To: design office
Subject: kick-off, hand-cranked fluting machine

Costume workshops, museum laundries and home sewers still need rounded pleats in starched collars, cuffs and hems. We want a table-top fluting machine that presses damp cloth between two heated fluted rollers, turned by a hand crank. It will be a middle-priced product, at 3,000 a year.

**Work**
- Trim up to 130 mm wide and 0.5 mm thick. It is often already sewn to a wide garment, which must be able to hang out at one side.
- Rounded pleats 5 to 7 mm apart and at least 2.5 mm deep; at least 80 mm of trim per turn.
- The rollers open at least 8 mm for loading. Pressure adjusts without tools from under 30 N to at least 100 N, and the setting survives opening and closing.
- At most 25 N at the crank and 50 N for opening or closing.

**Heat**
- A household stove is the only source: no wiring, no burner. The rollers should work at 120 to 200 °C.
- No oil near the cloth.
- The crank's handle must stay cool enough for a bare hand.

**Table and storage**
- It fastens to table tops 20 to 35 mm thick, at the front or the right-hand edge, and comes off again.
- At most 6.5 kg. It is stored in a cupboard space 370 mm wide, 350 mm deep and 220 mm high.

**Abuse**
- A careless hand can put 150 N on the crank's handle, in any direction, or press that hard on whatever opens the rollers. Nothing should break.

**Our shop**
We are an iron foundry with a machine shop, making laundry equipment. Our moulding flasks part on a flat plane only. Assembly is bench work with hand tools. Use standard ISO metric fasteners.

## Design

**What the pleat fixes**

Pitch and trim per turn settle the rollers together. Sixteen flutes at 30 mm between centres give a pitch of π × 30/16 = 5.9 mm and 94 mm of trim per turn. Twelve flutes of that pitch would give only 71 mm. The tips are on 33 mm and the roots on 26.9 mm, so the flutes are 3.05 mm deep. Ridges have a 1 mm radius and grooves about 1.7 mm, because sharp ones would cut the cloth. Straight flanks leave room for cloth up to 0.6 mm.

The flutes also mesh as gear teeth. The crank turns the lower roller and that turns the upper one, without separate gears.

**Heat without a wire**

Heating the rollers themselves on the stove would mean dismantling the machine for every batch. Instead each roller has an 18 mm bore, open at the crank side, for a loose 17 mm mild steel rod. The lower rod is 180 mm long and weighs about 0.29 kg; its brass roller weighs about 0.61 kg. From 450 °C and 20 °C they level out near (139 × 450 + 232 × 20)/371 = 181 °C, before losses. Each rod ends in a 4 mm flat tang, with 7 mm beside it for tongs.

Brass conducts well and runs dry on iron and steel. It also grows: 154 mm of roller at 180 °C lengthens by about 0.5 mm, so the lower one has 1.3 mm of end play. Journals are 23.7 mm in 24 mm bearings; the studs at the other end are 18.8 mm in 19 mm sockets.

**One side open to the garment**

A frame with a post at each end would be stiffer, but the garment could not pass. The frame is therefore a C: one upright at the crank side, with a lower arm reaching about 155 mm to the left under the lower roller. Half of the greatest spring load, 52 N, bends its tip by about 0.1 mm. A T-section gives that stiffness, and its web runs round the upturned end, where the lower roller's stud sits.

**Opening the rollers**

Vertical slides would need a guide at the left, where there can be no post. The upper roller hangs instead in a carrier that swings on a pin 42 mm behind the rollers and 27 mm above the upper axis. Sixteen degrees of swing opens 10 mm between the tips.

The pin is an 8 mm shoulder screw. Its shoulder is sunk 13.6 mm into the frame's upper arm, so the shoulder takes the bending and not the M6 thread.

**Pressure that survives opening**

A screw pressing from the frame onto the carrier would have to be backed off at each opening. I put the screw in a lifting lever on the same pin, and a latch under the lever's tail. Latched, the lever is fast to the frame, and its screw flattens an arched leaf spring whose ends press the carrier near both roller ends. One screw thus loads both ends. Unlatched, the tail meets a horn on the carrier, and lever, screw, spring and roller rise together.

The spring is 1.5 mm thick, up to 28 mm wide and 156 mm long: about 19 N/mm. The screw's head meets the lever after 5.5 mm of compression, at 105 N. The head's weight adds about 12 N.

**Crank and table**

The lower axis is 104 mm above the table. A 72 mm throw eases the hand and leaves about 21 mm under the grip for fingers. A longer one would take that room. The grip is beech, which carries little heat.

A swivel through the base carries a C-shaped clamp arm that reaches over the front or the right edge. Its M8 wing screw pushes a tilting pad up under the table. For storage the arm folds forward.

**How the pieces are made**

- **Grey iron:** base, frame, carrier, bearing plate and crank are sand cast with drafted walls. The frame parts on the rollers' plane, with one core. The base parts along its rim, and a shallow core forms its hollow. The carrier's thick rear arm and the crank's eye each get a riser, because thin sections beside them freeze first.
- **Ductile iron:** lever, latch and clamp arm, which are thin and take knocks or bending. The swivel is cast steel, so that its end can be peened.
- **Brass:** both rollers are cut from one drawn fluted tube and turned. Collars and journals lie below the flute roots, so turning removes the flutes there.
- **Steel:** small round parts are turned from bar, wing screws forged, and the spring cut from strip, arched and hardened. The lower journal's keeper is sawn from 3 mm plate and bored.

Bought parts are two M8 frame bolts, two M5 hexagon screws for the keeper, an M6 countersunk screw, two ISO 7379 shoulder screws, a washer and the hinge rivet.

**Order of assembly**

1. Peen the swivel into the base, rivet on the clamp, and bolt on the frame.
2. Tilt in the lower roller with its stud, fix the stud, slide the keeper over the journal and screw it on, and hang the latch.
3. On the bench, put the upper roller, bearing plate and lever into the carrier. Lower this head onto the frame and fit the pivot pin.
4. Lay in the spring and run down the pressure screw.
5. Rivet grip and spindle to the crank, slide the crank on, insert the rods, and tighten the crank's thumbscrew.

**Check against the brief**

- **Trim width:** met; 150 mm of flutes, 147 mm at full tip height.
- **Cloth and open side:** met; 0.6 mm, and no post at the left.
- **Pleats and trim per turn:** met; 5.9 mm pitch, 3.05 mm deep, 94 mm.
- **Opening:** met, 10 mm; the screw is not touched.
- **Pressure:** met; about 12 to 117 N, set by a hand knob. To ease crank and lever, the screw stops at 5.5 mm of compression: 5.5 × 19 + 12 = 117 N. A spring a tenth softer still gives 106 N.
- **Crank force:** not yet shown, and to be tested; up to 22 N with the rollers empty. At full pressure and a friction coefficient of 0.3, the bearings take 2 × 0.3 × 117 × 10.6/72 = 10 N; I estimate 13 N with the flutes' rubbing. If hot, dry bearings reach 0.5, bearings and flutes take 13 × 0.5/0.3 = 22 N. With a 52 mm throw that would be 30 N, so the throw is 72 mm and the lower axis stands 20 mm higher than a 52 mm throw would need. Cloth of 0.5 mm lifts the roller 0.45 mm and adds 9 N of pressure: 22 × 126/117 = 24 N. That leaves 1 N for the cloth's drag, and a spring a tenth stiffer takes even that. The throw must therefore grow before release, and the axis rise with it, for which storage leaves 13 mm. The drag is still to be tested.
- **Opening and closing force:** missed with a stiff spring. Raising the tail over the catch takes (105 + 15) × 42/112 = 45 N with the rollers empty. If the screw stopped 1 mm later, it would take about (124 + 15) × 42/112 = 52 N. With 0.5 mm cloth in, it takes (105 + 9 + 15) × 42/112 = 48 N, and a spring a tenth stiffer makes that 53 N. The lever needs a longer tail, and its stress a new sum.
- **Roller temperature:** to be tested; about 170 to 180 °C before losses.
- **No oil:** met; all bearings are sized to run dry.
- **Cool handle:** to be tested.
- **Table:** met; the pad reaches from 14 to 45 mm below the table's surface, at either edge.
- **Mass:** met, 5.7 kg.
- **Storage:** met; about 327 mm wide, 310 mm deep with the clamp folded, and 207 mm high with the screw at its lightest setting.
- **150 N on the lever:** met; about 145 MPa at its narrowest part, in ductile iron, of which even soft grades bear 220 MPa.
- **150 N on the crank's handle:** not yet shown for a push that turns the crank; otherwise met by the sums below, and still to be tested. Against jammed rollers, the thumbscrew's point passes 150 × 72/11.5 = 939 N to its countersink in the brass, whose strength has to be worked out. The crank itself sees at most 97 MPa, about half of what common grey iron bears, and the spindle's root 150 × 40/32.5 = 185 MPa, where its steel bears 355 MPa. The lower bearing is open above, so that the roller can be fitted. If only the upper roller held the journal down, with the spring at 95 N an upward pull of about 35 N would start to lift it, and less at lighter settings. The roller would then pry on the lower arm's end, which I estimate would bear only about 108 N unlatched with the machine clamped down. A keeper therefore goes over the journal: a 3 mm steel plate with a 24.5 mm hole, screwed to a milled seat on the upright, in the 6.5 mm between carrier and crank hub. A pull of 150 N at the grip's middle loads it with 150 × 255/164 = 233 N. The 4.75 mm of plate above the hole then sees at most 233 × 24.5/4/11.3 = 126 MPa, and mild steel bears 235 MPa. The journal can lift 0.7 mm, too little for the roller to pry on its stud. The arm's end carries 233 − 150 = 83 N besides the spring's 52 N, which is about 30 MPa in the arm. It needs a test at 150 N, latched and unlatched.
- **Price level:** not costed; this must be done before release.

design.py (build123d, millimetres) builds the pieces and their assembly, and ends with product, the parts list, where each made piece names the folder of its shop programs. Its other words: bodies: what moves as one, the first standing still; joins: how the copies of a body hold; joints: a tree, each at 0 in the pose drawn; stops: copies that meet at the end of a range; followers: pushed along until they touch; springs: their two ends; order: each copy with the way it comes from, and how far; show: about six seconds of the product at work; pushed: stays until it is moved on; yearly: how many are made in a year; spec: the ratings, loads, sizes and flows of such a product; turn: leaves its place by turning. Part 1 of 2:

FILE: design.py
"""Hand-cranked fluting machine. X runs along the rollers from their middle, and both roller axes lie in Y = 0."""
import math

from build123d import *


# An outline is a list of corners (u, v) or (u, v, radius); that of a round body gives (radius, z).
DRAFT, FORGE_DRAFT, STOCK = 1.5, 5, 2
END_PLAY, SIDE_PLAY, PIN_PLAY = 0.3, 0.2, 0.08
CLOSE_PLAY = 0.03  # in seats that a screw holds
M5, M6, M8, PITCH = 5, 6, 8, {5: 0.8, 6: 1, 8: 1.25}  # ISO metric coarse threads

# Rollers, and what lies in them
FLUTES, FLUTED, TIP_D, ROOT_D, FLUTE_CHAMFER = 16, 150, 33, 26.9, 1.5
RIDGE_R, FLANK_SLOPE = 1, 15  # cloth up to 0.6 mm thick passes without wedging between the flanks
LOWER_Z, CENTRES = 104, 30
UPPER_Z, LEFT_FACE, RIGHT_FACE = LOWER_Z + CENTRES, -FLUTED / 2 - END_PLAY, 80
COLLAR_D, COLLAR_END, BEARING_D, LOWER_END, UPPER_END = 26, RIGHT_FACE - 1, 24, 116, 89
BORE_D, SOCKET_D, SOCKET_DEPTH, LEAD_IN = 18, 19, 12, 0.5  # room for heating rod and stud
JOURNAL_D, STUD_D = 23.7, 18.8  # they run dry and hot, and the upper roller tilts in under the carrier's end
STUD_LENGTH, STUD_COLLAR, SPIGOT_HOLE, SPIGOT_LENGTH = 11, 21, 9, 2.5
STUD_SCREW_LENGTH, STUD_SCREW_HEAD = 16, 13.44  # ISO 10642 M6
ROD_D, ROD_FROM = 17, LEFT_FACE + STUD_LENGTH + END_PLAY  # heating rods, pushed home; at 450 C they bring the rollers to about 150 C
TANG_THICK, TANG_LENGTH, TANG_R = 4, 25, 2  # ends at its roller's mouth, with 7 mm on each side for stove tongs

BASE_X, BASE_Y, BASE_LENGTH, BASE_WIDTH, BASE_HEIGHT, SEAT_Z = 14, 17, 224, 148, 18, 19
SKIRT = [(0, 0), (0.2, 3.5, 1.2), (12, 7, 16), (17.5, BASE_HEIGHT, 1.5)]  # inward from the edge, and up
HOLLOW = [(11, 0), (24, 13.5)]
BOLT_Y, BOLT_HOLE, BOLT_LENGTH, BOLT_DEPTH, SPOT_Z, SPOT_D = (6, 38), 9, 20, 15, 11, 20

# Frame, from the middle of the lower roller
UPRIGHT_X, UPRIGHT_THICK, LIP_Z, FRAME_DRAFT = 87, 16, -2, 1.1
FOOT_Z, FOOT_FRONT, FOOT_REAR, FOOT_WIDTH = SEAT_Z - LOWER_Z, -10.5, 58, 33
FACED_Z, FACED_Y = -14, 10  # the faces at both ends of the lower roller are milled this far
NOSE_IN, NOSE_OUT, FLANGE_WIDTH, WEB_THICK, RIB_Y, RIB_THICK = -76.5, -83.5, 23, 6, 45, 8
INNER, OUTER = UPRIGHT_X - UPRIGHT_THICK / 2, UPRIGHT_X + UPRIGHT_THICK / 2
UPRIGHT = [(INNER, -82), (OUTER, -82), (OUTER, 66.5, 20), (0, 66), (0, 47), (INNER, 51.5, 7)]
UPRIGHT_SIDE = [(-5, -90), (51, -90), (51, 70), (33, 70), (33, LIP_Z, 16), (-17, LIP_Z, 5.5), (-16, -15, 9), (-5.5, -25, 12)]
FOOT = [(FOOT_WIDTH / 2, FOOT_Z - STOCK - 1), (FOOT_WIDTH / 2, -79.5, 1.5), (7.5, -78.5, 8), (5.5, -60)]
FOOT_SIDE = [(FOOT_FRONT, -90), (FOOT_REAR, -90), (FOOT_REAR, -80.5, 1.5), (50, -79.5, 6), (47, -62), (-2, -62), (-4, -79.5, 5), (FOOT_FRONT, -80.5, 1.5)]
FLANGE = [(NOSE_OUT, 15), (NOSE_OUT, -23, 13.5), (UPRIGHT_X, -23.5), (UPRIGHT_X, -18.2), (NOSE_IN - 0.8, -18.2, 5), (NOSE_IN - 0.8, -12.5), (NOSE_IN + STOCK, -10), (NOSE_IN + STOCK, 15)]
WEB_END = [(-80, -5), (-86.3, -11, 5), (-86.3, -29, 13), (-40, -29, 60)]  # runs round the bend, which the stud presses down when the crank is pulled up
WEB = [(NOSE_IN, -19), *WEB_END, (72.5, -42, 18), (73.5, -82), (UPRIGHT_X, -82), (UPRIGHT_X, -19)]
RIB = [(20, 36), (32, 43, 25), (64, 48, 26), (81, 30, 15), (82, 12), (UPRIGHT_X, 12), (UPRIGHT_X, 56), (20, 56)]
BRACKET, BRACKET_THICK = [(-5, 24.5), (15, 24.5, 12), (36, 47, 8), (36, 56), (17, 56), (15, 40.5, 3), (-5, 40.5)], 16  # carries the latch post

# Pivot of carrier and lever, from the upper roller; pivot of the latch
PIVOT_Y, PIVOT_UP, FORK, SLOT, SLOT_LENGTH, CUTTER_R = 42, 27, 26, 12, 38, 4.5
LATCH_X, LATCH_Y, LATCH_Z = -3, 88, 137
PIN_D, PIVOT_PIN_LENGTH, LATCH_PIN_LENGTH, EYE_BORE = 8, 40, 12, 8.1  # shoulder screws, ISO 7379, set with threadlocker, and the eyes on them
PIN_THREAD, PIN_NECK, PIN_RELIEF, PIN_HEAD, PIN_SOCKET = 11, (4.58, 2.6), (7.52, 2), (13, 5.5), (4, 3.3)  # the thread's length; then width and length of each
PIN_SUNK = PIVOT_PIN_LENGTH - FORK - 2 * SIDE_PLAY  # the shoulder stands in the arm's bore, so that it takes the bending and the thread none
LATCH_THICK, PIN_TAPPED = LATCH_PIN_LENGTH - 2 * SIDE_PLAY, PIN_THREAD + 2
PIVOT_Z, ARM_END, POST_END = UPPER_Z + PIVOT_UP, FORK / 2 + SIDE_PLAY, LATCH_Y - LATCH_THICK / 2 - SIDE_PLAY
PIVOT_SEAT, LATCH_SEAT = (ARM_END, PIVOT_Y, PIVOT_Z - LOWER_Z), (LATCH_X, POST_END, LATCH_Z - LOWER_Z)
POST = [(0, 35), (9.2, 35, 3), (9.6, RIB_Y), (8.6, POST_END + STOCK), (0, POST_END + STOCK)]  # carries the latch and stops the carrier

# Keeper, from the middle of the lower roller: it holds the journal down when the crank is pulled up, and stands between carrier and crank hub
KEEPER_SEAT, KEEPER_THICK, KEEPER_HOLE, KEEPER_SCREW_LENGTH = 93, 3, 24.5, 10
KEEPER_SCREWS = [(25, -8), (18, -21)]  # their heads clear the hub
KEEPER = [(-17, -20, 12), (24, -28, 6), (32, -2, 5), (17, 17, 16), (-17, 17, 16)]

# Lever, from the pivot: 122 to 42
LEVER_THICK, EYE_HALF, TAIL_Z, TAIL_LENGTH, BOSS_D, BOSS_LOW, BOSS_TOP = 10, SLOT / 2 - SIDE_PLAY, 17, 122, 18, 19, 30.5
LEVER_PLAY, OPENING = 5, 16  # degrees until the tail meets the carrier's horn; then the rollers open 10 mm
LEVER = [(-38, 19.5), (-14, 19.5, 11), (-9, -9, 8), (9, -9, 8), (13, TAIL_Z, 11), (55, TAIL_Z), (64, 17), (64, 20.5), (52, 23.5, 40), (20, 25, 40), (-24, 30, 40), (-38, 30)]
PADDLE = [(3, 50), (5, 56, 8), (12, 62, 9), (12, TAIL_LENGTH, 11)]
PADDLE_SIDE = [(48, 18), (TAIL_LENGTH + 2, 7.5), (TAIL_LENGTH + 2, 12.5), (48, 24)]

# Carrier and bearing plate, from the middle of the upper roller
BAR_END, BAR_WIDTH, BAR_TOP, BAR_HOLLOW, CARRIER_PARTING, LUG_END, CHEEK_FROM = -83, 28, 23, 18.5, 20, 91.5, 14.5
BAR = [(BAR_WIDTH / 2 - 0.2, 14.5, 1), (BAR_WIDTH / 2, CARRIER_PARTING), (BAR_WIDTH / 2 - 0.2, BAR_TOP, 2.5)]
BAR_COVE = [(74, 16), (74, 14.5), (RIGHT_FACE + 0.5, 14.5, 4), (RIGHT_FACE + 0.5, 9), (RIGHT_FACE + 3, 9), (RIGHT_FACE + 3, 16)]
LUG = [(17, -16.5, 16), (17.8, BAR_TOP, 5)]
REAR_ARM = [(FORK / 2 + STOCK, -12), (FORK / 2 + STOCK, 60, 5), (5, 74, 3)]
HORN = [tuple(Vector(PIVOT_Y, PIVOT_UP) + Vector(y, TAIL_Z).rotate(Axis.Z, -LEVER_PLAY))[:2] for y in (23, 28)]
REAR_ARM_SIDE = [(-11, 21), (-10, 25.5, 3), (20, 34, 30), (42, 38, 20), (60, 36, 5), *HORN, (72.5, CARRIER_PARTING), (56, 19.5, 8), (42, 17.5, 14), (12, 18), (8, 21)]
PLATE_OUT, PLATE_SCREW_Z, PLATE_HOLE = -87, 16, 5.3
PLATE = [(BAR_WIDTH / 2, -12.5, 12), (BAR_WIDTH / 2, BAR_TOP, 7)]
LEDGE_Z = 11.5  # keys the plate to the carrier

# Latch, from its pin. The paddle's weight swings the catch under the tail, which bears on it past centre and so keeps it shut.
LATCH_FACE, CATCH_Z = -LEVER_THICK / 2 - LATCH_X, PIVOT_Z + TAIL_Z - LATCH_Z
CATCH = [(LATCH_FACE - 2, 16), (7.5, CATCH_Z - 3, 2), (7.5, CATCH_Z, 1), (LATCH_FACE - 2, CATCH_Z)]  # with a ramp beneath
LATCH_ARM = [(LATCH_FACE - 8, 0), (LATCH_FACE, 0), (LATCH_FACE, 72), (LATCH_FACE - 5, 72)]
LATCH_ARM_SIDE = [(4, 0), (4, 34, 5), (7, 40, 5), (7, 68.5, 6.5)]
LATCH_PADDLE = [(0, -7), (30, -2, 40), (56, 1, 40), (88, -11, 12), (96, 8, 12), (80, 22.5, 24), (54, 20, 50), (22, 6, 40), (0, 6)]

# Leaf spring: 19 N/mm, pressed 5 mm as drawn; the screw sets 0 to 105 N, and its tip stops the lever at 175 N
SPRING_SPAN, SPRING_RISE, SPRING_SET, SPRING_THICK, SPRING_WIDTH, SPRING_END_WIDTH = 156, 15.5, 5, 1.5, 28, 21
SPRING_HOLE = 4.5  # takes the screw's tip
POCKET_X, POCKET_WIDTH, POCKET_DEPTH, POCKET_R = (69, 81), SPRING_END_WIDTH + 1.5, 2, 2.5  # in the carrier: the ends slide there, and can't swing off
SPRING_R = (SPRING_SPAN ** 2 / 4 + SPRING_RISE ** 2) / (2 * SPRING_RISE)
SPRING_Z = UPPER_Z + BAR_TOP - POCKET_DEPTH
CROWN_Z = SPRING_Z + SPRING_RISE + SPRING_THICK

PRESSURE_LENGTH, PRESSURE_TIP, PLATE_SCREW_LENGTH, COVE = 20, 5.5, 11, 2
RELIEF = {M5: (3.8, 2), M8: (6.2, 2.5)}  # diameter and width behind a thread
PRESSURE_KNOB = [(0, 0), (9.5, 0, 0.6), (9.5, 4), (10, 4), (10, 9.5, 0.8), (0, 9.5)]
PLATE_KNOB = [(0, 0), (10, 0, 0.8), (10, 3.5, 1), (7.5, 3.5), (7.5, 10, 2), (0, 10)]
PRESSURE_NECK, PLATE_NECK = (16, 3.3), (12, 4.5)  # diameter and height of the cove between the rims

# Crank, from the hub's inner face; the grip clears the table by 20 mm
HUB_X, HUB_D, HUB_LENGTH, THROW, CRANK_END, CRANK_WIDTH, EYE_D, EYE_LENGTH = 98, 34, 18, 72, 47, 17, 20, 9
HUB_BORE, CRANK_DROP, THUMB_TURN = 23, 21, 10
CRANK_SEAT = HUB_BORE - CLOSE_PLAY
CRANK_ARM = [(12, 9), (27, 9, 12), (40, 39, 5), (THROW, 39), (THROW, 45.5), (34, 45.5, 12), (22, 17, 4), (12, 17)]
GRIP_LENGTH, GRIP_PLAY, CAP_THICK = 79, 0.5, 3.5
GRIP = [(0, 0), (9, 0), (9, 4, 8), (5.9, 17, 50), (12.2, 63, 45), (6.8, GRIP_LENGTH), (0, GRIP_LENGTH)]
CAP = [(0, 0), (6.8, 0), (6.8, 1), (5.6, CAP_THICK, 2), (0, CAP_THICK)]
GRIP_BORE, SPINDLE_D, TENON_D, SINK_D = 8.5, 8, 7, 9.5  # the spindle is riveted into countersinks
SPINDLE_LENGTH = GRIP_LENGTH + 2 * GRIP_PLAY
THUMB_LENGTH, WING_THICK = 10, 3.5
THUMB_POINT, POINT_HOLE = 1.75, 2.5  # the thumbscrew's cone point stands in a countersunk hole of the roller, and drives it
THUMB_WING = [(9, 9.5, 4.8), (9, 19.5, 4.8)]
THUMB_STEM = [(0, -STOCK), (4, -1.5, 1.5), (4, 8.5, 2), (1.4, 13), (0, 13)]

SWIVEL_X, SWIVEL_Y, SWIVEL_D, SWIVEL_DISC, HINGE_UP, HINGE_D, EAR_GAP, EAR_SPAN = 89, -25, 26, 4, 13, 6, 12, 23
SWIVEL_HOLE, SHANK_LENGTH, WASHER = 12, SEAT_Z - SPOT_Z + END_PLAY, 1.6  # the shank is peened under a washer
EAR = [(8.5, 2), (6, HINGE_UP + 6.5, 6)]
CLAMP_LEAN, CLAMP_TURN = 14, 1.5
NUT_FROM, NUT_TO, NUT_D = 86, 99, 16
CLAMP_FLANGE = [(0, -4), (-20, -8.5, 25), (-40.5, -26, 20), (-35.5, -87, 24), (-4, -87), (-4, -93), (-45.5, -97, 31), (-51.5, -21.5, 27), (-23, -1.5, 32), (0, 2)]
CLAMP_RIB = [(0, 0), (-21, -5, 28), (-44, -24, 20), (-39, -90, 28), (-4, -90), (-4, -96), (-53.5, -106.5, 37), (-61.5, -19, 34), (-26, 4.5, 40), (0, 5.5)]  # its depth bears a pull of 1250 N
CLAMP_EYE = [(0, -5.5), (6.3, -5.5, 0.8), (6.5, 0), (6.3, 5.5, 0.8), (0, 5.5)]
PAD_AT, PAD_D, PAD_FACE, CLAMP_SHANK, CLAMP_BACK = 55, 18, 6.5, 42, 22
BALL_D, BALL_NECK, BALL_AT = 6.4, 4.5, 4.5  # the screw's tip, which passes through the nut
CUP_BORE, CUP_WALL, LIP_LENGTH, CRIMP, PAD_TILT = 6.5, 1, 2, 0.45, 13  # the pad's cup is crimped from the side, loosely round the ball
CUP_APEX = BALL_D / 2 / math.sin(math.radians(118 / 2))  # the ball bears on the drill's cone
CLAMP_WING = [(0, 43, 30), (16, 42.5, 8), (17, 60.5, 6.5), (0, 54, 16)]
CLAMP_STEM = [(0, -11), (5, -10.5, 1.5), (5, CLAMP_SHANK + 2, 3), (1.5, 50), (0, 50)]
BASE_HOLES = [*[((UPRIGHT_X - BASE_X, y - BASE_Y), BOLT_HOLE) for y in BOLT_Y], ((SWIVEL_X - BASE_X, SWIVEL_Y - BASE_Y), SWIVEL_HOLE)]

X, Y, Z = Vector(1, 0, 0), Vector(0, 1, 0), Vector(0, 0, 1)


def both_sides(half):
    return [*half, *[(-c[0], *c[1:]) for c in half[::-1] if c[0]]]


def rect(u0, u1, v0, v1, radius=0):
    return [(u0, v0, radius), (u1, v0, radius), (u1, v1, radius), (u0, v1, radius)]


def outline(corners):
    with BuildSketch() as sketch:
        with BuildLine():
            FilletPolyline([c[:2] for c in corners], radius=[c[2] if len(c) > 2 else 0 for c in corners], close=True)
        make_face()
    return sketch.sketch


def sharp_edges(part):
    normals = {}
    for face in part.faces():
        for edge in face.edges():
            normals.setdefault(edge, []).append(face.normal_at(edge @ 0.5))
    return ShapeList(edge for edge, pair in normals.items() if pair[0].get_angle(pair[-1]) > 30)


def drafted(parting, thick, corners, angle=DRAFT, edge=0):
    """A slab with that outline on its parting plane, drafted both ways, with rounded edges."""
    with BuildPart() as slab:
        extrude(outline(corners), amount=thick / 2, dir=Z)
        draft(slab.faces().sort_by(Axis.Z)[1:-1], Plane.XY, angle)
        if edge:
            fillet(slab.faces().sort_by(Axis.Z)[-1].edges(), edge)
        mirror(about=Plane.XY)
    return parting.location * slab.part


def trimmed(slab, view, corners):
    """The slab cut to a second outline, seen from another side."""
    with BuildPart() as body:
        add(slab)
        extrude(view * outline(corners), amount=150, both=True, mode=Mode.INTERSECT)
    return body.part


def rounded(parting, edge, part):
    """A part that is symmetric about its parting, with rounded edges."""
    with BuildPart() as body:
        add(part)
        split(bisect_by=parting)
        fillet([e for e in sharp_edges(body.part) if parting.to_local_coords(e @ 0.5).Z > 0.01], edge)
        mirror(about=parting)
    return body.part


def turned(corners):
    with BuildPart() as body:
        revolve(Plane.XZ * outline(corners), Axis.Z)
    return body.part


def boss(parting, d, low, high):
    """An upright cylinder that is parted along its axis, with drafted ends."""
    with BuildPart() as body:
        add(drafted(parting, 2 * d, rect(-d, d, low, high)))
        Cylinder(d / 2, 300, mode=Mode.INTERSECT)
    return rounded(parting, 1, body.part)


def block(xs, ys, zs, radius=0):
    """What a cutter clears between these limits."""
    with BuildPart() as room:
        extrude(Plane.XY.offset(zs[0]) * outline(rect(*xs, *ys, radius)), amount=zs[1] - zs[0], dir=Z)
    return room.part


def place(at, z_dir, x_dir=None):
    return Plane(at, x_dir=x_dir, z_dir=z_dir).location


def drilled(at, way, d, depth, point=False):
    return place(at, way) * turned([(0, 0), (d / 2, 0), (d / 2, depth), (0, depth + 0.3 * d * point)])


def tapped(at, way, d, core, depth):
    """A blind thread, and its core hole."""
    return [drilled(at, way, d, depth), drilled(at, way, core, depth + 4, True)]


def threaded(d, length, point=None):
    """A screw's shank below Z = 0, with its relief, and a lead-in or a cone point."""
    (neck, width), point = RELIEF[d], point or 0.7 * PITCH[d]
    return turned([(0, 0), (neck / 2, 0), (neck / 2, -width), (d / 2, -width), (d / 2, point - length), (d / 2 - point, -length), (0, -length)])


def base_casting():
    with BuildPart() as base:
        for view, size, mode in ((Plane.XZ, BASE_LENGTH, Mode.ADD), (Plane.YZ, BASE_WIDTH, Mode.INTERSECT)):
            with BuildSketch(view):
                add(outline(both_sides([(size / 2 - c[0], *c[1:]) for c in SKIRT])))
            extrude(amount=BASE_LENGTH, both=True, mode=mode)
        with BuildPart(mode=Mode.SUBTRACT) as hollow:
            for inset, z in HOLLOW:
                with BuildSketch(Plane.XY.offset(z)):
                    RectangleRounded(BASE_LENGTH - 2 * inset, BASE_WIDTH - 2 * inset, 6)
            loft()
            fillet(hollow.faces().sort_by(Axis.Z)[-1].edges(), 4)
        with BuildSketch(Plane.XY.offset(BASE_HEIGHT - 1)):  # seats of frame and swivel
            with Locations((UPRIGHT_X - BASE_X, (FOOT_FRONT + FOOT_REAR) / 2 - BASE_Y)):
                RectangleRounded(FOOT_WIDTH, FOOT_REAR - FOOT_FRONT, 2)
            with Locations(BASE_HOLES[-1][0]):
                Circle(SWIVEL_D / 2 - 1)
        extrude(amount=SEAT_Z + STOCK - BASE_HEIGHT + 1, taper=DRAFT)
        with Locations(*[(*at, SPOT_Z - STOCK) for at, _ in BASE_HOLES]):  # bosses
            Cone(SPOT_D / 2 - 3, SPOT_D / 2 + 4, 6, align=(Align.CENTER, Align.CENTER, Align.MIN))
    return base.part


def make_base():
    with BuildPart() as base:
        add(base_casting())
        split(bisect_by=Plane.XY.offset(SEAT_Z), keep=Keep.BOTTOM)
        for at, d in BASE_HOLES:
            with Locations(Plane((*at, 0), z_dir=-Z)):
                CounterBoreHole(d / 2, SPOT_D / 2, SPOT_Z, SEAT_Z)
    return base.part


def frame_casting():
    """Parted in XZ."""
    with BuildPart() as frame:
        add(trimmed(drafted(Plane.XZ, 120, UPRIGHT, FRAME_DRAFT), Plane.YZ, UPRIGHT_SIDE))  # bearing cup, neck and upper arm
        fillet([e for e in sharp_edges(frame.part) if e.center().X > 2 and e.center().Z > -80], 4.5)
        split(bisect_by=Plane.YZ.offset(ARM_END - STOCK))
        add(trimmed(drafted(Plane.XZ.shift_origin((UPRIGHT_X, 0, 0)), 120, both_sides(FOOT), FRAME_DRAFT), Plane.YZ, FOOT_SIDE))
        half = FLANGE_WIDTH / 2  # the lower arm: a T, turned up at its end
        add(rounded(Plane.XZ, 1.2, trimmed(drafted(Plane.XZ, 40, FLANGE), Plane.YZ, both_sides([(half, -30), (half, half, half - 1)]))))
        add(drafted(Plane.XZ, WEB_THICK, WEB, edge=1.2))
        add(drafted(Plane.XZ.offset(-RIB_Y), RIB_THICK, RIB, edge=1.5))
        fillet([e for e in sharp_edges(frame.part) if e.length > 20 and e.center().Z > -70], 2.5)  # roots of web and rib
        add([drafted(Plane.XZ.offset(-RIB_Y), BRACKET_THICK, BRACKET, edge=2), place((LATCH_X, 0, LATCH_SEAT[2]), Y) * turned(POST)])
    return frame.part


def make_frame():
    with BuildPart() as frame:
        add(frame_casting())
        split(bisect_by=Plane.XY.offset(FOOT_Z))
        add([block((NOSE_IN, 0), (-20, 20), (FACED_Z, 20)), block((0, RIGHT_FACE), (-30, FACED_Y + 8), (FACED_Z, 20), 8)], mode=Mode.SUBTRACT)
        add([block((0, ARM_END), (20, 60), (46, 70)), block((-20, 20), (POST_END, 90), (15, 45))], mode=Mode.SUBTRACT)
        for y in BOLT_Y:
            add(tapped((UPRIGHT_X, y, FOOT_Z), Z, M8, 6.8, BOLT_DEPTH), mode=Mode.SUBTRACT)
        add([drilled((OUTER, 0, 0), -X, BEARING_D, 20), drilled(PIVOT_SEAT, X, PIN_D, PIN_SUNK)], mode=Mode.SUBTRACT)
        add([*tapped(PIVOT_SEAT, X, M6, 5, PIN_SUNK + PIN_TAPPED), *tapped(LATCH_SEAT, -Y, M6, 5, PIN_TAPPED)], mode=Mode.SUBTRACT)
        extrude(Plane.YZ.offset(KEEPER_SEAT) * outline(rect(-30, 33, -30, 8, CUTTER_R)), amount=9, dir=X, mode=Mode.SUBTRACT)  # the keeper's seat
        add([drilled((KEEPER_SEAT, y, z), -X, M5, UPRIGHT_THICK) for y, z in KEEPER_SCREWS], mode=Mode.SUBTRACT)
        with Locations(place((NOSE_OUT, 0, 0), -X)):
            CounterSinkHole(SPIGOT_HOLE / 2, STUD_SCREW_HEAD / 2, 10, 90)
    return frame.part

def make_keeper():
    """Z runs along the journal from the keeper's seat, and Y is up."""
    with BuildPart() as keeper:
        extrude(outline(KEEPER), amount=KEEPER_THICK, dir=Z)
        Hole(KEEPER_HOLE / 2)
        with Locations(*KEEPER_SCREWS):
            Hole(PLATE_HOLE / 2)
    return keeper.part


def flute_section():
    """Round ridges and round grooves, with straight flanks between them; a ridge lies on X."""
    ridge, way, out = X * (TIP_D / 2 - RIDGE_R), X.rotate(Axis.Z, 180 / FLUTES), Y.rotate(Axis.Z, -FLANK_SLOPE)
    root, high = way * ROOT_D / 2, ridge + out * RIDGE_R
    groove_r = (root - high).dot(out) / (1 - way.dot(out))
    low = root + (way - out) * groove_r
    high_back, low_back = Vector(high.X, -high.Y), Vector(low.X, -low.Y)
    flute = [(low_back, high_back), (high_back, X * TIP_D / 2, high), (high, low), (low, root, low_back.rotate(Axis.Z, 360 / FLUTES))]
    with BuildSketch() as section:
        with BuildLine():
            for k in range(FLUTES):
                for curve, points in zip((Line, ThreePointArc) * 2, flute):
                    curve([p.rotate(Axis.Z, k * 360 / FLUTES) for p in points])
        make_face()
    return section.sketch


def roller_turning(end):
    with BuildPart() as body:
        Cylinder(TIP_D / 2 + 0.5, FLUTED)
        chamfer(body.edges().filter_by(GeomType.CIRCLE), FLUTE_CHAMFER + 0.5)
        for d, length in ((COLLAR_D, COLLAR_END), (JOURNAL_D, min(end, HUB_X - LEAD_IN)), (CRANK_SEAT, end)):
            Cylinder(d / 2, length, align=(Align.CENTER, Align.CENTER, Align.MIN))
        chamfer(body.edges().sort_by(Axis.Z)[-1], LEAD_IN)
        with Locations(Plane((0, 0, -FLUTED / 2), z_dir=-Z)):
            CounterBoreHole(BORE_D / 2, SOCKET_D / 2, SOCKET_DEPTH)
        chamfer(body.faces().sort_by(Axis.Z)[0].inner_wires()[0].edges(), LEAD_IN)
    return body.part

def make_upper_roller(end=UPPER_END):
    with BuildPart() as roller:
        with BuildSketch(Plane.XY.offset(-FLUTED / 2)):
            add(flute_section())
        extrude(amount=FLUTED / 2 + end)
        add(roller_turning(end), mode=Mode.INTERSECT)
    return roller.part


def make_lower_roller():
    with BuildPart() as roller:
        add(make_upper_roller(LOWER_END), rotation=(0, 0, 180 / FLUTES))
        with Locations(place((0, CRANK_SEAT / 2, HUB_X + HUB_LENGTH / 2), Y)):
            CounterSinkHole(POINT_HOLE / 2, M5 / 2, 4, 90)
    return roller.part


def make_roller_stud():  # a piece of its own that goes in with the roller, as no cutter reaches a stud cast between the arm's ends
    back, spigot = NOSE_IN - LEFT_FACE, (SPIGOT_HOLE - CLOSE_PLAY) / 2
    with BuildPart() as stud:
        add(turned([(0, back - SPIGOT_LENGTH), (spigot, back - SPIGOT_LENGTH), (spigot, back), (STUD_COLLAR / 2, back), (STUD_COLLAR / 2, 0),
                    (STUD_D / 2, 0), (STUD_D / 2, STUD_LENGTH), (0, STUD_LENGTH)]))
        ends = stud.edges().group_by(Axis.Z)
        chamfer(ends[0] + ends[-1], LEAD_IN)
        Hole(M6 / 2)
    return stud.part


def make_heating_rod(end=UPPER_END):
    """Its tang ends at Z = 0."""
    length = end - ROD_FROM
    with BuildPart() as rod:
        Cylinder(ROD_D / 2, length, align=(Align.CENTER, Align.CENTER, Align.MAX))
        chamfer(rod.edges().filter_by(GeomType.CIRCLE), 1)
        with BuildSketch(Plane.YZ):
            add([outline(rect(s * TANG_THICK / 2, s * ROD_D, -TANG_LENGTH, ROD_D, TANG_R)) for s in (1, -1)])
        extrude(amount=ROD_D, both=True, mode=Mode.SUBTRACT)
    return rod.part


def make_long_heating_rod():
    return make_heating_rod(LOWER_END)


def carrier_casting():
    parting = Plane.XY.offset(CARRIER_PARTING)
    with BuildPart() as carrier:
        add(trimmed(drafted(parting, 80, rect(RIGHT_FACE, LUG_END, -20, 20)), Plane.YZ, both_sides(LUG)))
        fillet(sharp_edges(carrier.part), 1.2)
        with BuildPart():  # the bar, hollow over the roller and coved into the lug
            extrude(Plane.YZ.offset(BAR_END) * outline(both_sides(BAR)), amount=RIGHT_FACE + 4 - BAR_END, dir=X)
            extrude(Plane.XZ * outline(BAR_COVE), amount=BAR_WIDTH / 2 - 1, both=True)
            add(Plane.YZ.location * turned([(0, BAR_END), (BAR_HOLLOW, BAR_END), (BAR_HOLLOW, RIGHT_FACE + 0.5, 4), (0, RIGHT_FACE + 0.5)]), mode=Mode.SUBTRACT)
        add(trimmed(drafted(parting, 24, rect(BAR_END - STOCK, NOSE_IN, -20, 20)), Plane.YZ, both_sides([(BAR[0][0] - 0.1, LEDGE_Z - STOCK), *BAR[1:]])))  # takes the plate screw
        add(trimmed(drafted(parting, 50, both_sides(REAR_ARM)), Plane.YZ, REAR_ARM_SIDE))
    return carrier.part


def make_carrier():
    with BuildPart() as carrier:
        add(carrier_casting())
        split(bisect_by=Plane.YZ.offset(BAR_END))
        add(block((BAR_END, 0), (-20, 20), (0, LEDGE_Z)), mode=Mode.SUBTRACT)
        add([block(xs, (CHEEK_FROM, 80), (0, 50), CUTTER_R) for xs in ((FORK / 2, 30), (-30, -FORK / 2))], mode=Mode.SUBTRACT)
        add(block((-SLOT / 2, SLOT / 2), (PIVOT_Y - SLOT_LENGTH / 2, PIVOT_Y + SLOT_LENGTH / 2), (0, 50), CUTTER_R), mode=Mode.SUBTRACT)
        add([drilled((LUG_END, 0, 0), -X, BEARING_D, 15), drilled((-FORK / 2, PIVOT_Y, PIVOT_UP), X, EYE_BORE, FORK)], mode=Mode.SUBTRACT)
        add(drilled((BAR_END, 0, PLATE_SCREW_Z), X, M5, NOSE_IN - BAR_END), mode=Mode.SUBTRACT)
        add([block([s * x for x in POCKET_X], (-POCKET_WIDTH / 2, POCKET_WIDTH / 2), (BAR_TOP - POCKET_DEPTH, 30), POCKET_R) for s in (1, -1)], mode=Mode.SUBTRACT)
    return carrier.part


def plate_casting():
    """Z runs along the stud from its thrust face, and Y is up."""
    back, tab = PLATE_OUT - LEFT_FACE, BAR_END - LEFT_FACE
    with BuildPart() as plate:
        with BuildSketch(Plane.XY.offset(back)):
            add(outline(both_sides(PLATE)))
        extrude(amount=STOCK - back, taper=DRAFT)
        add(drafted(Plane.XY.offset(STOCK), -2 * tab, rect(-20, 20, LEDGE_Z + STOCK, 30), edge=2), mode=Mode.SUBTRACT)
        Cone(STUD_D / 2 + STOCK + 0.5, STUD_D / 2 + STOCK, STUD_LENGTH + STOCK, align=(Align.CENTER, Align.CENTER, Align.MIN))
    return plate.part


def make_bearing_plate():
    with BuildPart() as plate:
        add(plate_casting())
        split(bisect_by=Plane.XY, keep=Keep.BOTTOM)
        Cylinder(STUD_D / 2, STUD_LENGTH, align=(Align.CENTER, Align.CENTER, Align.MIN))
        add(block((-20, 20), (LEDGE_Z, 30), (BAR_END - LEFT_FACE, 10)), mode=Mode.SUBTRACT)
        with Locations((0, PLATE_SCREW_Z)):
            Hole(PLATE_HOLE / 2)
    return plate.part


def eye(radius, half):
    """A cast pivot eye, with stock on both faces."""
    return turned([(0, -half - STOCK), (radius - 0.3, -half - STOCK), (radius, 0), (radius - 0.3, half + STOCK), (0, half + STOCK)])


def lever_casting():
    """Parted in YZ."""
    with BuildPart() as lever:
        add(drafted(Plane.YZ, LEVER_THICK, LEVER, edge=1.4))
        add(rounded(Plane.YZ, 1.4, trimmed(drafted(Plane.YZ, 30, PADDLE_SIDE), Plane.XY, both_sides(PADDLE))))
        add(Pos(0, -PIVOT_Y) * boss(Plane.YZ, BOSS_D, BOSS_LOW, BOSS_TOP))
        add(Plane.YZ.location * eye(7.3, EYE_HALF))
    return lever.part


def make_lever():
    with BuildPart() as lever:
        add(lever_casting())
        add([block(xs, (-10, 10), (-10, 10)) for xs in ((EYE_HALF, 10), (-10, -EYE_HALF))], mode=Mode.SUBTRACT)
        with Locations(Plane.YZ):
            Hole(EYE_BORE / 2)
        with Locations((0, -PIVOT_Y)):
            Hole(M8 / 2)
    return lever.part


def latch_casting():
    """Parted in XY, with Y up."""
    with BuildPart() as latch:
        add(rounded(Plane.XY, 1.2, trimmed(drafted(Plane.XY, 16, LATCH_ARM), Plane.ZY, both_sides(LATCH_ARM_SIDE))))
        add([drafted(Plane.XY, 7, CATCH), drafted(Plane.XY, 5, LATCH_PADDLE, edge=1.2), eye(10, LATCH_THICK / 2)])
    return latch.part


def make_latch():
    with BuildPart() as latch:
        add(latch_casting())
        add([block((-12, 12), (-12, 12), zs) for zs in ((LATCH_THICK / 2, 10), (-10, -LATCH_THICK / 2))], mode=Mode.SUBTRACT)
        Hole(EYE_BORE / 2)
    return latch.part


def make_pivot_pin(length=PIVOT_PIN_LENGTH):
    """A shoulder screw; the shoulder's end lies on Z = 0, and the thread below it."""
    down = (Align.CENTER, Align.CENTER, Align.MAX)
    with BuildPart() as screw:
        with Locations((0, 0, length + PIN_HEAD[1])):
            Cylinder(PIN_HEAD[0] / 2, PIN_HEAD[1], align=down)
        chamfer(screw.edges().group_by(Axis.Z)[-1], 0.5)
        with BuildSketch(Plane.XY.offset(length + PIN_HEAD[1])):
            RegularPolygon(PIN_SOCKET[0] / 2, 6, major_radius=False)
        extrude(amount=-PIN_SOCKET[1], mode=Mode.SUBTRACT)
        with Locations((0, 0, length)):
            Cylinder(PIN_RELIEF[0] / 2, PIN_RELIEF[1], align=down)
        Cylinder(PIN_D / 2, length - PIN_RELIEF[1], align=(Align.CENTER, Align.CENTER, Align.MIN))
        chamfer(screw.edges().group_by(Axis.Z)[0], 0.25)
        Cylinder(PIN_NECK[0] / 2, PIN_NECK[1], align=down)
        with Locations((0, 0, -PIN_NECK[1])):
            Cylinder(M6 / 2, PIN_THREAD - PIN_NECK[1], align=down)
        chamfer(screw.edges().group_by(Axis.Z)[0], 0.6)
    return screw.part


def make_latch_pin():
    return make_pivot_pin(LATCH_PIN_LENGTH)


def make_leaf_spring():
    half, end, centre = SPRING_SPAN / 2, SPRING_END_WIDTH / 2, SPRING_RISE - SPRING_R
    with BuildPart() as spring:
        with BuildSketch(Plane.XZ):
            with Locations((0, centre)):
                Circle(SPRING_R + SPRING_THICK)
                Circle(SPRING_R, mode=Mode.SUBTRACT)
            Polygon((0, centre), (2 * half, -centre), (-2 * half, -centre), align=None, mode=Mode.INTERSECT)
        extrude(amount=SPRING_WIDTH, both=True)
        with BuildSketch():  # widest at the hole
            with BuildLine():
                for s in (1, -1):
                    ThreePointArc((-half - 1, s * end), (0, s * SPRING_WIDTH / 2), (half + 1, s * end))
                    Line((s * (half + 1), -end), (s * (half + 1), end))
            make_face()
            Circle(SPRING_HOLE / 2, mode=Mode.SUBTRACT)
        extrude(amount=2 * SPRING_RISE, mode=Mode.INTERSECT)
    return spring.part


def knob_screw(head, neck, d, length):
    with BuildPart() as screw:
        add([turned(head), threaded(d, length)])
        with BuildSketch(Plane.XZ):
            with Locations((neck[0] / 2, neck[1])):
                SlotOverall(10, COVE, align=(Align.MIN, Align.CENTER))
        revolve(mode=Mode.SUBTRACT)
    return screw.part


def make_pressure_screw():
    with BuildPart() as screw:
        add(knob_screw(PRESSURE_KNOB, PRESSURE_NECK, M8, PRESSURE_LENGTH))
        with Locations((0, 0, -PRESSURE_LENGTH)):  # the tip keeps the spring in its place
            Cone(1.2, 2, PRESSURE_TIP, align=(Align.CENTER, Align.CENTER, Align.MAX))
    return screw.part


def make_plate_screw():
    return knob_screw(PLATE_KNOB, PLATE_NECK, M5, PLATE_SCREW_LENGTH)


def crank_casting():
    """The hub's axis is Z; parted in XZ."""
    with BuildPart() as crank:
        add(boss(Plane.XZ, HUB_D, -STOCK, HUB_LENGTH))
        add(Pos(THROW, 0) * boss(Plane.XZ, EYE_D, CRANK_END - EYE_LENGTH, CRANK_END + STOCK))
        add(drafted(Plane.XZ, CRANK_WIDTH, CRANK_ARM, edge=2))
    return crank.part


def make_crank():
    with BuildPart() as crank:
        add(crank_casting())
        split(bisect_by=Plane.XY)
        split(bisect_by=Plane.XY.offset(CRANK_END), keep=Keep.BOTTOM)
        Hole(HUB_BORE / 2)
        add(drilled((0, 0, HUB_LENGTH / 2), Y, M5, HUB_D), mode=Mode.SUBTRACT)
        with Locations(place((THROW, 0, CRANK_END - EYE_LENGTH), -Z)):
            CounterSinkHole(TENON_D / 2, SINK_D / 2, EYE_LENGTH + 1, 90)
    return crank.part


def make_grip():
    with BuildPart() as grip:
        add(turned(GRIP))
        Hole(GRIP_BORE / 2)
    return grip.part


def make_grip_cap():
    with BuildPart() as cap:
        add(turned(CAP))
        with Locations((0, 0, CAP_THICK)):
            CounterSinkHole(TENON_D / 2, SINK_D / 2, counter_sink_angle=90)
    return cap.part


def make_grip_spindle():
    r, sink, low, high = (TENON_D - PIN_PLAY) / 2, (SINK_D - TENON_D) / 2, -EYE_LENGTH, SPINDLE_LENGTH + CAP_THICK
    with BuildPart() as spindle:
        add(turned([(0, low), (r + sink, low), (r, low + sink), (r, high - sink), (r + sink, high), (0, high)]))
        Cylinder(SPINDLE_D / 2, SPINDLE_LENGTH, align=(Align.CENTER, Align.CENTER, Align.MIN))
    return spindle.part


def winged(wing, stem):
    """A wing screw's forging, parted in XZ; Z runs toward the wing."""
    with BuildPart() as forging:
        add([drafted(Plane.XZ, WING_THICK, both_sides(wing), FORGE_DRAFT, edge=1.5), turned(stem)])
    return forging.part


def make_thumbscrew():
    with BuildPart() as screw:
        add(winged(THUMB_WING, THUMB_STEM))
        split(bisect_by=Plane.XY.offset(THUMB_LENGTH))
        add(Pos(0, 0, THUMB_LENGTH) * threaded(M5, THUMB_LENGTH, THUMB_POINT))
    return screw.part


def make_clamp_screw():
    with BuildPart() as screw:
        add(winged(CLAMP_WING, CLAMP_STEM))
        split(bisect_by=Plane.XY.offset(CLAMP_SHANK))
        add(Pos(0, 0, CLAMP_SHANK) * threaded(M8, CLAMP_SHANK))
        Cylinder(BALL_NECK / 2, BALL_AT, align=(Align.CENTER, Align.CENTER, Align.MAX))
        with Locations((0, 0, -BALL_AT)):
            Sphere(BALL_D / 2)
    return screw.part


def make_clamp_pad(crimp=CRIMP):
    """From the middle of the ball."""
    r = CUP_BORE / 2
    with BuildPart() as pad:
        add(turned([(0, PAD_FACE), (PAD_D / 2, PAD_FACE), (PAD_D / 2, PAD_FACE - 2), (r + CUP_WALL, 1), (r + CUP_WALL, 0), (r + CUP_WALL - crimp, -LIP_LENGTH),
                    (r - crimp, -LIP_LENGTH), (r, 0), (r, CUP_APEX - 0.3 * CUP_BORE), (0, CUP_APEX)]))
    return pad.part


def clamp_arm_casting():
    """Parted in YZ."""
    with BuildPart() as arm:
        add([drafted(Plane.YZ, 10, CLAMP_FLANGE, edge=1), drafted(Plane.YZ, 6, CLAMP_RIB, edge=1.5)])
        add([Plane.YZ.location * turned(CLAMP_EYE), boss(Plane.YZ, NUT_D, -NUT_TO, -NUT_FROM)])
    return arm.part


def make_clamp_arm():
    with BuildPart() as arm:
        add(clamp_arm_casting())
        with Locations(Plane.YZ):
            Hole((HINGE_D + SIDE_PLAY) / 2)
        add(drilled((0, 0, -NUT_TO), Z, M8, 20), mode=Mode.SUBTRACT)
    return arm.part


def swivel_casting():
    """It stands on Z = 0, with its shank below."""
    low, r = -SHANK_LENGTH - WASHER - 5, SWIVEL_D / 2
    with BuildPart() as swivel:
        add(trimmed(drafted(Plane.XY, 44, rect(EAR_GAP / 2 - STOCK, EAR_SPAN / 2 + STOCK, -10, 10)), Plane.YZ, both_sides(EAR)))
        mirror(about=Plane.YZ)
        Cone(r - 0.1, r - 0.6, 21, align=(Align.CENTER, Align.CENTER, Align.MIN), mode=Mode.INTERSECT)
        add(turned([(0, low), (7.5, low), (8, -STOCK, 2), (r + 0.1, -STOCK), (r, SWIVEL_DISC, 0.8), (0, SWIVEL_DISC)]))
    return swivel.part


def make_swivel():
    shank, neck = (SWIVEL_HOLE - SIDE_PLAY) / 2, -SHANK_LENGTH - WASHER
    with BuildPart() as swivel:
        add(swivel_casting())
        split(bisect_by=Plane.XY)
        add(turned([(0, neck - 2), (5, neck - 2, 1.5), (5.5, neck), (M8 / 2, neck), (M8 / 2, -SHANK_LENGTH), (shank, -SHANK_LENGTH), (shank, 0), (0, 0)]))
        add([block(xs, (-15, 15), (SWIVEL_DISC, 25)) for xs in ((-20, -EAR_SPAN / 2), (-EAR_GAP / 2, EAR_GAP / 2), (EAR_SPAN / 2, 20))], mode=Mode.SUBTRACT)
        with Locations(place((0, 0, HINGE_UP), X)):
            Hole(HINGE_D / 2)
    return swivel.part


def make_hinge_rivet():
    with BuildPart() as rivet:
        with BuildSketch(Plane.XZ):
            with BuildLine():
                Polyline((0, 3.6), (0, -EAR_SPAN / 2), (HINGE_D / 2, -EAR_SPAN / 2), (HINGE_D / 2, 0), (5.25, 0))
                TangentArc((0, 3.6), (5.25, 0), tangent=(1, 0))
            make_face()
        revolve()
        mirror(about=Plane.XY.offset(-EAR_SPAN / 2))
    return rivet.part

def make_stud_screw():
    r, head = M6 / 2, STUD_SCREW_HEAD / 2
    with BuildPart() as screw:
        add(turned([(0, 0), (head, 0), (r, r - head), (r, 0.6 - STUD_SCREW_LENGTH), (r - 0.6, -STUD_SCREW_LENGTH), (0, -STUD_SCREW_LENGTH)]))
        with BuildSketch():
            RegularPolygon(2, 6, major_radius=False)
        extrude(amount=-2.6, mode=Mode.SUBTRACT)
    return screw.part


def make_washer():
    with BuildPart() as washer:
        Cylinder(8, WASHER, align=(Align.CENTER, Align.CENTER, Align.MIN))
        Hole(4.2)
    return washer.part


def make_frame_bolt(d=M8, length=BOLT_LENGTH, across=13, head=5.3):
    with BuildPart() as bolt:
        with BuildSketch():
            RegularPolygon(across / 2, 6, major_radius=False)
        extrude(amount=head)
        Cylinder(d / 2, length, align=(Align.CENTER, Align.CENTER, Align.MAX))
    return bolt.part


def make_keeper_screw():
    return make_frame_bolt(M5, KEEPER_SCREW_LENGTH, 8, 3.5)


LOWER, UPPER, PIVOT, LATCH = (0, 0, LOWER_Z), (0, 0, UPPER_Z), (0, PIVOT_Y, PIVOT_Z), (LATCH_X, LATCH_Y, LATCH_Z)
DRIVE = place(LOWER, X, Y.rotate(Axis.X, -CRANK_DROP))
CRANK = DRIVE * Pos(0, 0, HUB_X)
SPINDLE = CRANK * Pos(THROW, 0, CRANK_END)
THUMB = CRANK * place((0, CRANK_SEAT / 2 - THUMB_POINT, HUB_LENGTH / 2), Y, X) * Rot(0, 0, -THUMB_TURN)

SWIVEL = Pos(SWIVEL_X, SWIVEL_Y, SEAT_Z) * Rot(0, 0, CLAMP_TURN)
CLAMP = SWIVEL * Pos(0, 0, HINGE_UP) * Rot(CLAMP_LEAN - 90, 0, 0)
PAD = CLAMP * Pos(0, 0, -PAD_AT - PAD_FACE)
ROD_SAG = (BORE_D - ROD_D) / 2

if __name__ == "__main__":
    bolt = make_frame_bolt()
    keeper_screw = make_keeper_screw()
    assembly = Compound(children=[
        Pos(BASE_X, BASE_Y, 0) * make_base(),  # Base-1
        Pos(LOWER) * make_frame(),  # Frame-1
        *[place((UPRIGHT_X, y, SPOT_Z), -Z) * bolt for y in BOLT_Y],  # Frame bolt
        place((LEFT_FACE, 0, LOWER_Z), X) * make_roller_stud(),  # Roller stud-1
        place((NOSE_OUT, 0, LOWER_Z), -X) * make_stud_screw(),  # Stud screw-1
        place((KEEPER_SEAT, 0, LOWER_Z), X, Y) * make_keeper(),  # Keeper-1
        *[place((KEEPER_SEAT + KEEPER_THICK, y, LOWER_Z + z), X) * keeper_screw for y, z in KEEPER_SCREWS],  # Keeper screw
        DRIVE * make_lower_roller(),  # Lower roller-1
        place(UPPER, X, Y.rotate(Axis.X, CRANK_DROP)) * make_upper_roller(),  # Upper roller-1
        place((LOWER_END, 0, LOWER_Z - ROD_SAG), X, Y) * make_long_heating_rod(),  # Long heating rod-1
        place((UPPER_END, 0, UPPER_Z - ROD_SAG), X, Y) * make_heating_rod(),  # Heating rod-1
        Pos(UPPER) * make_carrier(),  # Carrier-1
        place((LEFT_FACE, 0, UPPER_Z), X, Y) * make_bearing_plate(),  # Bearing plate-1
        place((PLATE_OUT, 0, UPPER_Z + PLATE_SCREW_Z), -X) * make_plate_screw(),  # Plate screw-1
        Pos(PIVOT) * make_lever(),  # Lever-1
        Pos(0, 0, SPRING_Z) * make_leaf_spring(),  # Leaf spring-1
        Pos(0, 0, CROWN_Z + PRESSURE_LENGTH) * make_pressure_screw(),  # Pressure screw-1
        place(LATCH, -Y, X) * make_latch(),  # Latch-1
        place((ARM_END + PIN_SUNK, PIVOT_Y, PIVOT_Z), -X) * make_pivot_pin(),  # Pivot pin-1
        place((LATCH_X, POST_END, LATCH_Z), Y) * make_latch_pin(),  # Latch pin-1
        CRANK * make_crank(),  # Crank-1
        THUMB * make_thumbscrew(),  # Thumbscrew-1
        SPINDLE * make_grip_spindle(),  # Grip spindle-1
        SPINDLE * Pos(0, 0, GRIP_PLAY) * make_grip(),  # Grip-1
        SPINDLE * Pos(0, 0, SPINDLE_LENGTH) * make_grip_cap(),  # Grip cap-1
        SWIVEL * make_swivel(),  # Swivel-1
        SWIVEL * Pos(0, 0, -SHANK_LENGTH - WASHER) * make_washer(),  # Washer-1
        SWIVEL * place((EAR_SPAN / 2, 0, HINGE_UP), X) * make_hinge_rivet(),  # Hinge rivet-1
        CLAMP * make_clamp_arm(),  # Clamp arm-1
        PAD * Pos(0, 0, -BALL_AT) * Rot(180, 0, 0) * make_clamp_screw(),  # Clamp screw-1
        PAD * make_clamp_pad(),  # Clamp pad-1
    ])


def made(material, finish, *names, **more):
    return {name: {"folder": name.lower().replace(" ", "_"), "material": material, "finish": finish, **more} for name in names}


def thread(male, d, start, end):
    return [{"male": male, "d": d, "pitch": PITCH[d], "from": start, "to": end}]


def shoulder_screw(length, grams):
    return {"bought": f"shoulder screw {PIN_D} x {length}, M6, ISO 7379, 12.9", "material": "alloy steel 12.9", "finish": BLACK, "grams": grams,
            "threads": thread(True, M6, (0, 0, -PIN_NECK[1]), (0, 0, -PIN_THREAD))}


def joint(name, kind, on, at, axis, **more):
    return {"name": name, "type": kind, "on": on, "moves": name, "at": at, "axis": axis, **more}


def put(copy, way, travel):
    return {"put": [copy], "from": way, "travel": travel}


JAPAN, BLACK, FREE_STEEL, MILD_STEEL = "#3a322e paint", "blackened steel", "free-cutting steel 11SMnPb30", "mild steel S235"
HINGE, HINGE_AXIS, CLAMP_AXIS = CLAMP.position, Plane(CLAMP).x_dir, Plane(CLAMP).z_dir
LATCH_OFF, LIFT, LEVER_UP, HAND = 20, -1.5, -5.5, 150  # degrees, and a hand's full force in N
GRIP_MIDDLE = (SPINDLE * Pos(0, 0, GRIP_LENGTH / 2)).position
ROD_OUT, CLAMP_PER_MM = LOWER_END - ROD_FROM + 5, 360 / PITCH[M8]
CLAMP_SHUT = (PAD_AT + PAD_FACE + BALL_AT + CLAMP_SHANK - NUT_TO) * CLAMP_PER_MM

product = {
    "name": "Hand-cranked fluting machine",
    "yearly": 3000,
    "pieces": {
        **made("cast iron", JAPAN, "Base", "Frame", "Bearing plate"),
        **made("ductile iron", JAPAN, "Latch"),
        **made("cast iron", JAPAN, "Carrier", threads=thread(False, M5, (BAR_END, 0, PLATE_SCREW_Z), (NOSE_IN, 0, PLATE_SCREW_Z))),
        **made("ductile iron", JAPAN, "Lever", threads=thread(False, M8, (0, -PIVOT_Y, BOSS_LOW), (0, -PIVOT_Y, BOSS_TOP))),
        **made("cast iron", JAPAN, "Crank", threads=thread(False, M5, (0, HUB_BORE / 2, HUB_LENGTH / 2), (0, HUB_D / 2, HUB_LENGTH / 2))),
        **made("ductile iron", JAPAN, "Clamp arm", threads=thread(False, M8, (0, 0, -NUT_TO), (0, 0, -NUT_FROM))),
        **made("cast steel", JAPAN, "Swivel", set=True),
        **made("brass C360", "brass", "Lower roller", "Upper roller"),
        **made("brass C360", "brass", "Plate screw", threads=thread(True, M5, (0, 0, -PLATE_SCREW_LENGTH), (0, 0, 0))),
        **made(FREE_STEEL, BLACK, "Pressure screw", threads=thread(True, M8, (0, 0, -PRESSURE_LENGTH), (0, 0, 0))),
        **made(FREE_STEEL, BLACK, "Roller stud", "Grip cap"),
        **made(MILD_STEEL, BLACK, "Heating rod", "Long heating rod", "Keeper"),
        **made(MILD_STEEL, BLACK, "Clamp pad", set=True),
        **made("structural steel S355", BLACK, "Grip spindle", set=True),
        **made(MILD_STEEL, BLACK, "Thumbscrew", threads=thread(True, M5, (0, 0, THUMB_POINT), (0, 0, THUMB_LENGTH))),
        **made(MILD_STEEL, "nickel", "Clamp screw", threads=thread(True, M8, (0, 0, 0), (0, 0, CLAMP_SHANK))),
        **made("spring steel", JAPAN, "Leaf spring"),
        **made("beech", "teak", "Grip"),  # beech under an amber varnish
        "Frame bolt": {"bought": f"ISO4017 M8x{BOLT_LENGTH}"},
        "Keeper screw": {"bought": f"ISO4017 M5x{KEEPER_SCREW_LENGTH}"},
        "Washer": {"bought": "ISO7089 M8"},
        "Hinge rivet": {"bought": f"RIVET {HINGE_D}x{EAR_SPAN}", "finish": JAPAN},
        "Stud screw": {"bought": f"ISO10642 M6x{STUD_SCREW_LENGTH}", "finish": BLACK},
        "Pivot pin": shoulder_screw(PIVOT_PIN_LENGTH, 23),
        "Latch pin": shoulder_screw(LATCH_PIN_LENGTH, 11.9),
    },
    "bodies": {
        "frame": ["Base-1", "Frame-1", "Keeper-1"],
        "crank": ["Lower roller-1", "Crank-1", "Thumbscrew-1", "Grip spindle-1", "Grip cap-1"], "grip": ["Grip-1"],
        "carrier": ["Carrier-1", "Bearing plate-1", "Plate screw-1", "Leaf spring-1"], "upper roller": ["Upper roller-1"],
        "lever": ["Lever-1"], "pressure screw": ["Pressure screw-1"], "latch": ["Latch-1"],
        "lower rod": ["Long heating rod-1"], "upper rod": ["Heating rod-1"],
        "swivel": ["Swivel-1", "Washer-1", "Hinge rivet-1"], "clamp arm": ["Clamp arm-1"], "clamp screw": ["Clamp screw-1"], "clamp pad": ["Clamp pad-1"],
    },
    "joins": [["Grip spindle-1", "Crank-1", "stake"], ["Grip spindle-1", "Grip cap-1", "stake"], ["Swivel-1", "Washer-1", "stake"]],
    "joints": [
        joint("crank", "hinge", "frame", LOWER, X),
        joint("grip", "hinge", "crank", SPINDLE.position, X),
        joint("latch", "hinge", "frame", LATCH, -Y, range=[0, 60], after={"lever": LIFT}, holds_by="hand"),  # the catch cams the tail up by itself, and falls back by its weight
        joint("carrier", "hinge", "frame", PIVOT, -X, range=[0, OPENING], after={"latch": LATCH_OFF, "lever": LEVER_PLAY}, holds_by="hand"),
        joint("lever", "hinge", "carrier", PIVOT, -X, range=[LEVER_UP, LEVER_PLAY], after={"latch": LATCH_OFF}, holds_by=["Latch-1", "Lever-1"]),  # on the frame's pin, with the carrier
        joint("upper roller", "hinge", "carrier", UPPER, X),
        joint("pressure screw", "screw", "lever", (0, 0, CROWN_Z), -Z, pitch=PITCH[M8], range=[-7200, 142], comes_out=True),
        joint("lower rod", "slide", "frame", LOWER, X, range=[0, ROD_OUT], comes_out=True),  # each rod lies loose in its roller and rolls there
        joint("upper rod", "slide", "carrier", UPPER, X, range=[0, ROD_OUT], comes_out=True, after={"crank": -90}),  # with the thumbscrew turned out of its way
        joint("swivel", "hinge", "frame", HINGE, Z, range=[-65, 145]),
        joint("clamp arm", "hinge", "swivel", HINGE, HINGE_AXIS, range=[-33, 84], lifted=True, holds_by="hand"),  # the machine is lifted to the table's edge, where arm and screw hang free
        joint("clamp screw", "screw", "clamp arm", HINGE, CLAMP_AXIS, pitch=PITCH[M8], range=[-CLAMP_BACK * CLAMP_PER_MM, CLAMP_SHUT], lifted=True),
        joint("clamp pad", "ball", "clamp screw", PAD.position, CLAMP_AXIS, range=[-PAD_TILT, PAD_TILT]),
    ],
    "stops": [{"joint": "carrier", "at": 0, "between": ["Upper roller-1", "Lower roller-1"]}, {"joint": "carrier", "at": OPENING, "between": ["Carrier-1", "Frame-1"]},
              {"joint": "lever", "at": LEVER_PLAY, "between": ["Lever-1", "Carrier-1"]}, {"joint": "lever", "at": LEVER_UP, "between": ["Pressure screw-1", "Carrier-1"]},
              {"joint": "latch", "at": 0, "between": ["Latch-1", "Lever-1"]}, {"joint": "clamp screw", "at": CLAMP_SHUT, "between": ["Clamp screw-1", "Clamp arm-1"]}],
    "followers": [{"joint": "upper roller", "between": ["Upper roller-1", "Lower roller-1"], "pushed": True}],  # 16 flutes mesh with 16 as gears do, and give 94 mm of trim a turn
    "springs": [{"copy": "Leaf spring-1", "from": ["carrier", (0, 0, SPRING_Z)], "to": ["pressure screw", (0, 0, CROWN_Z)]}],  # taken from midway between its two ends, which slide in their pockets
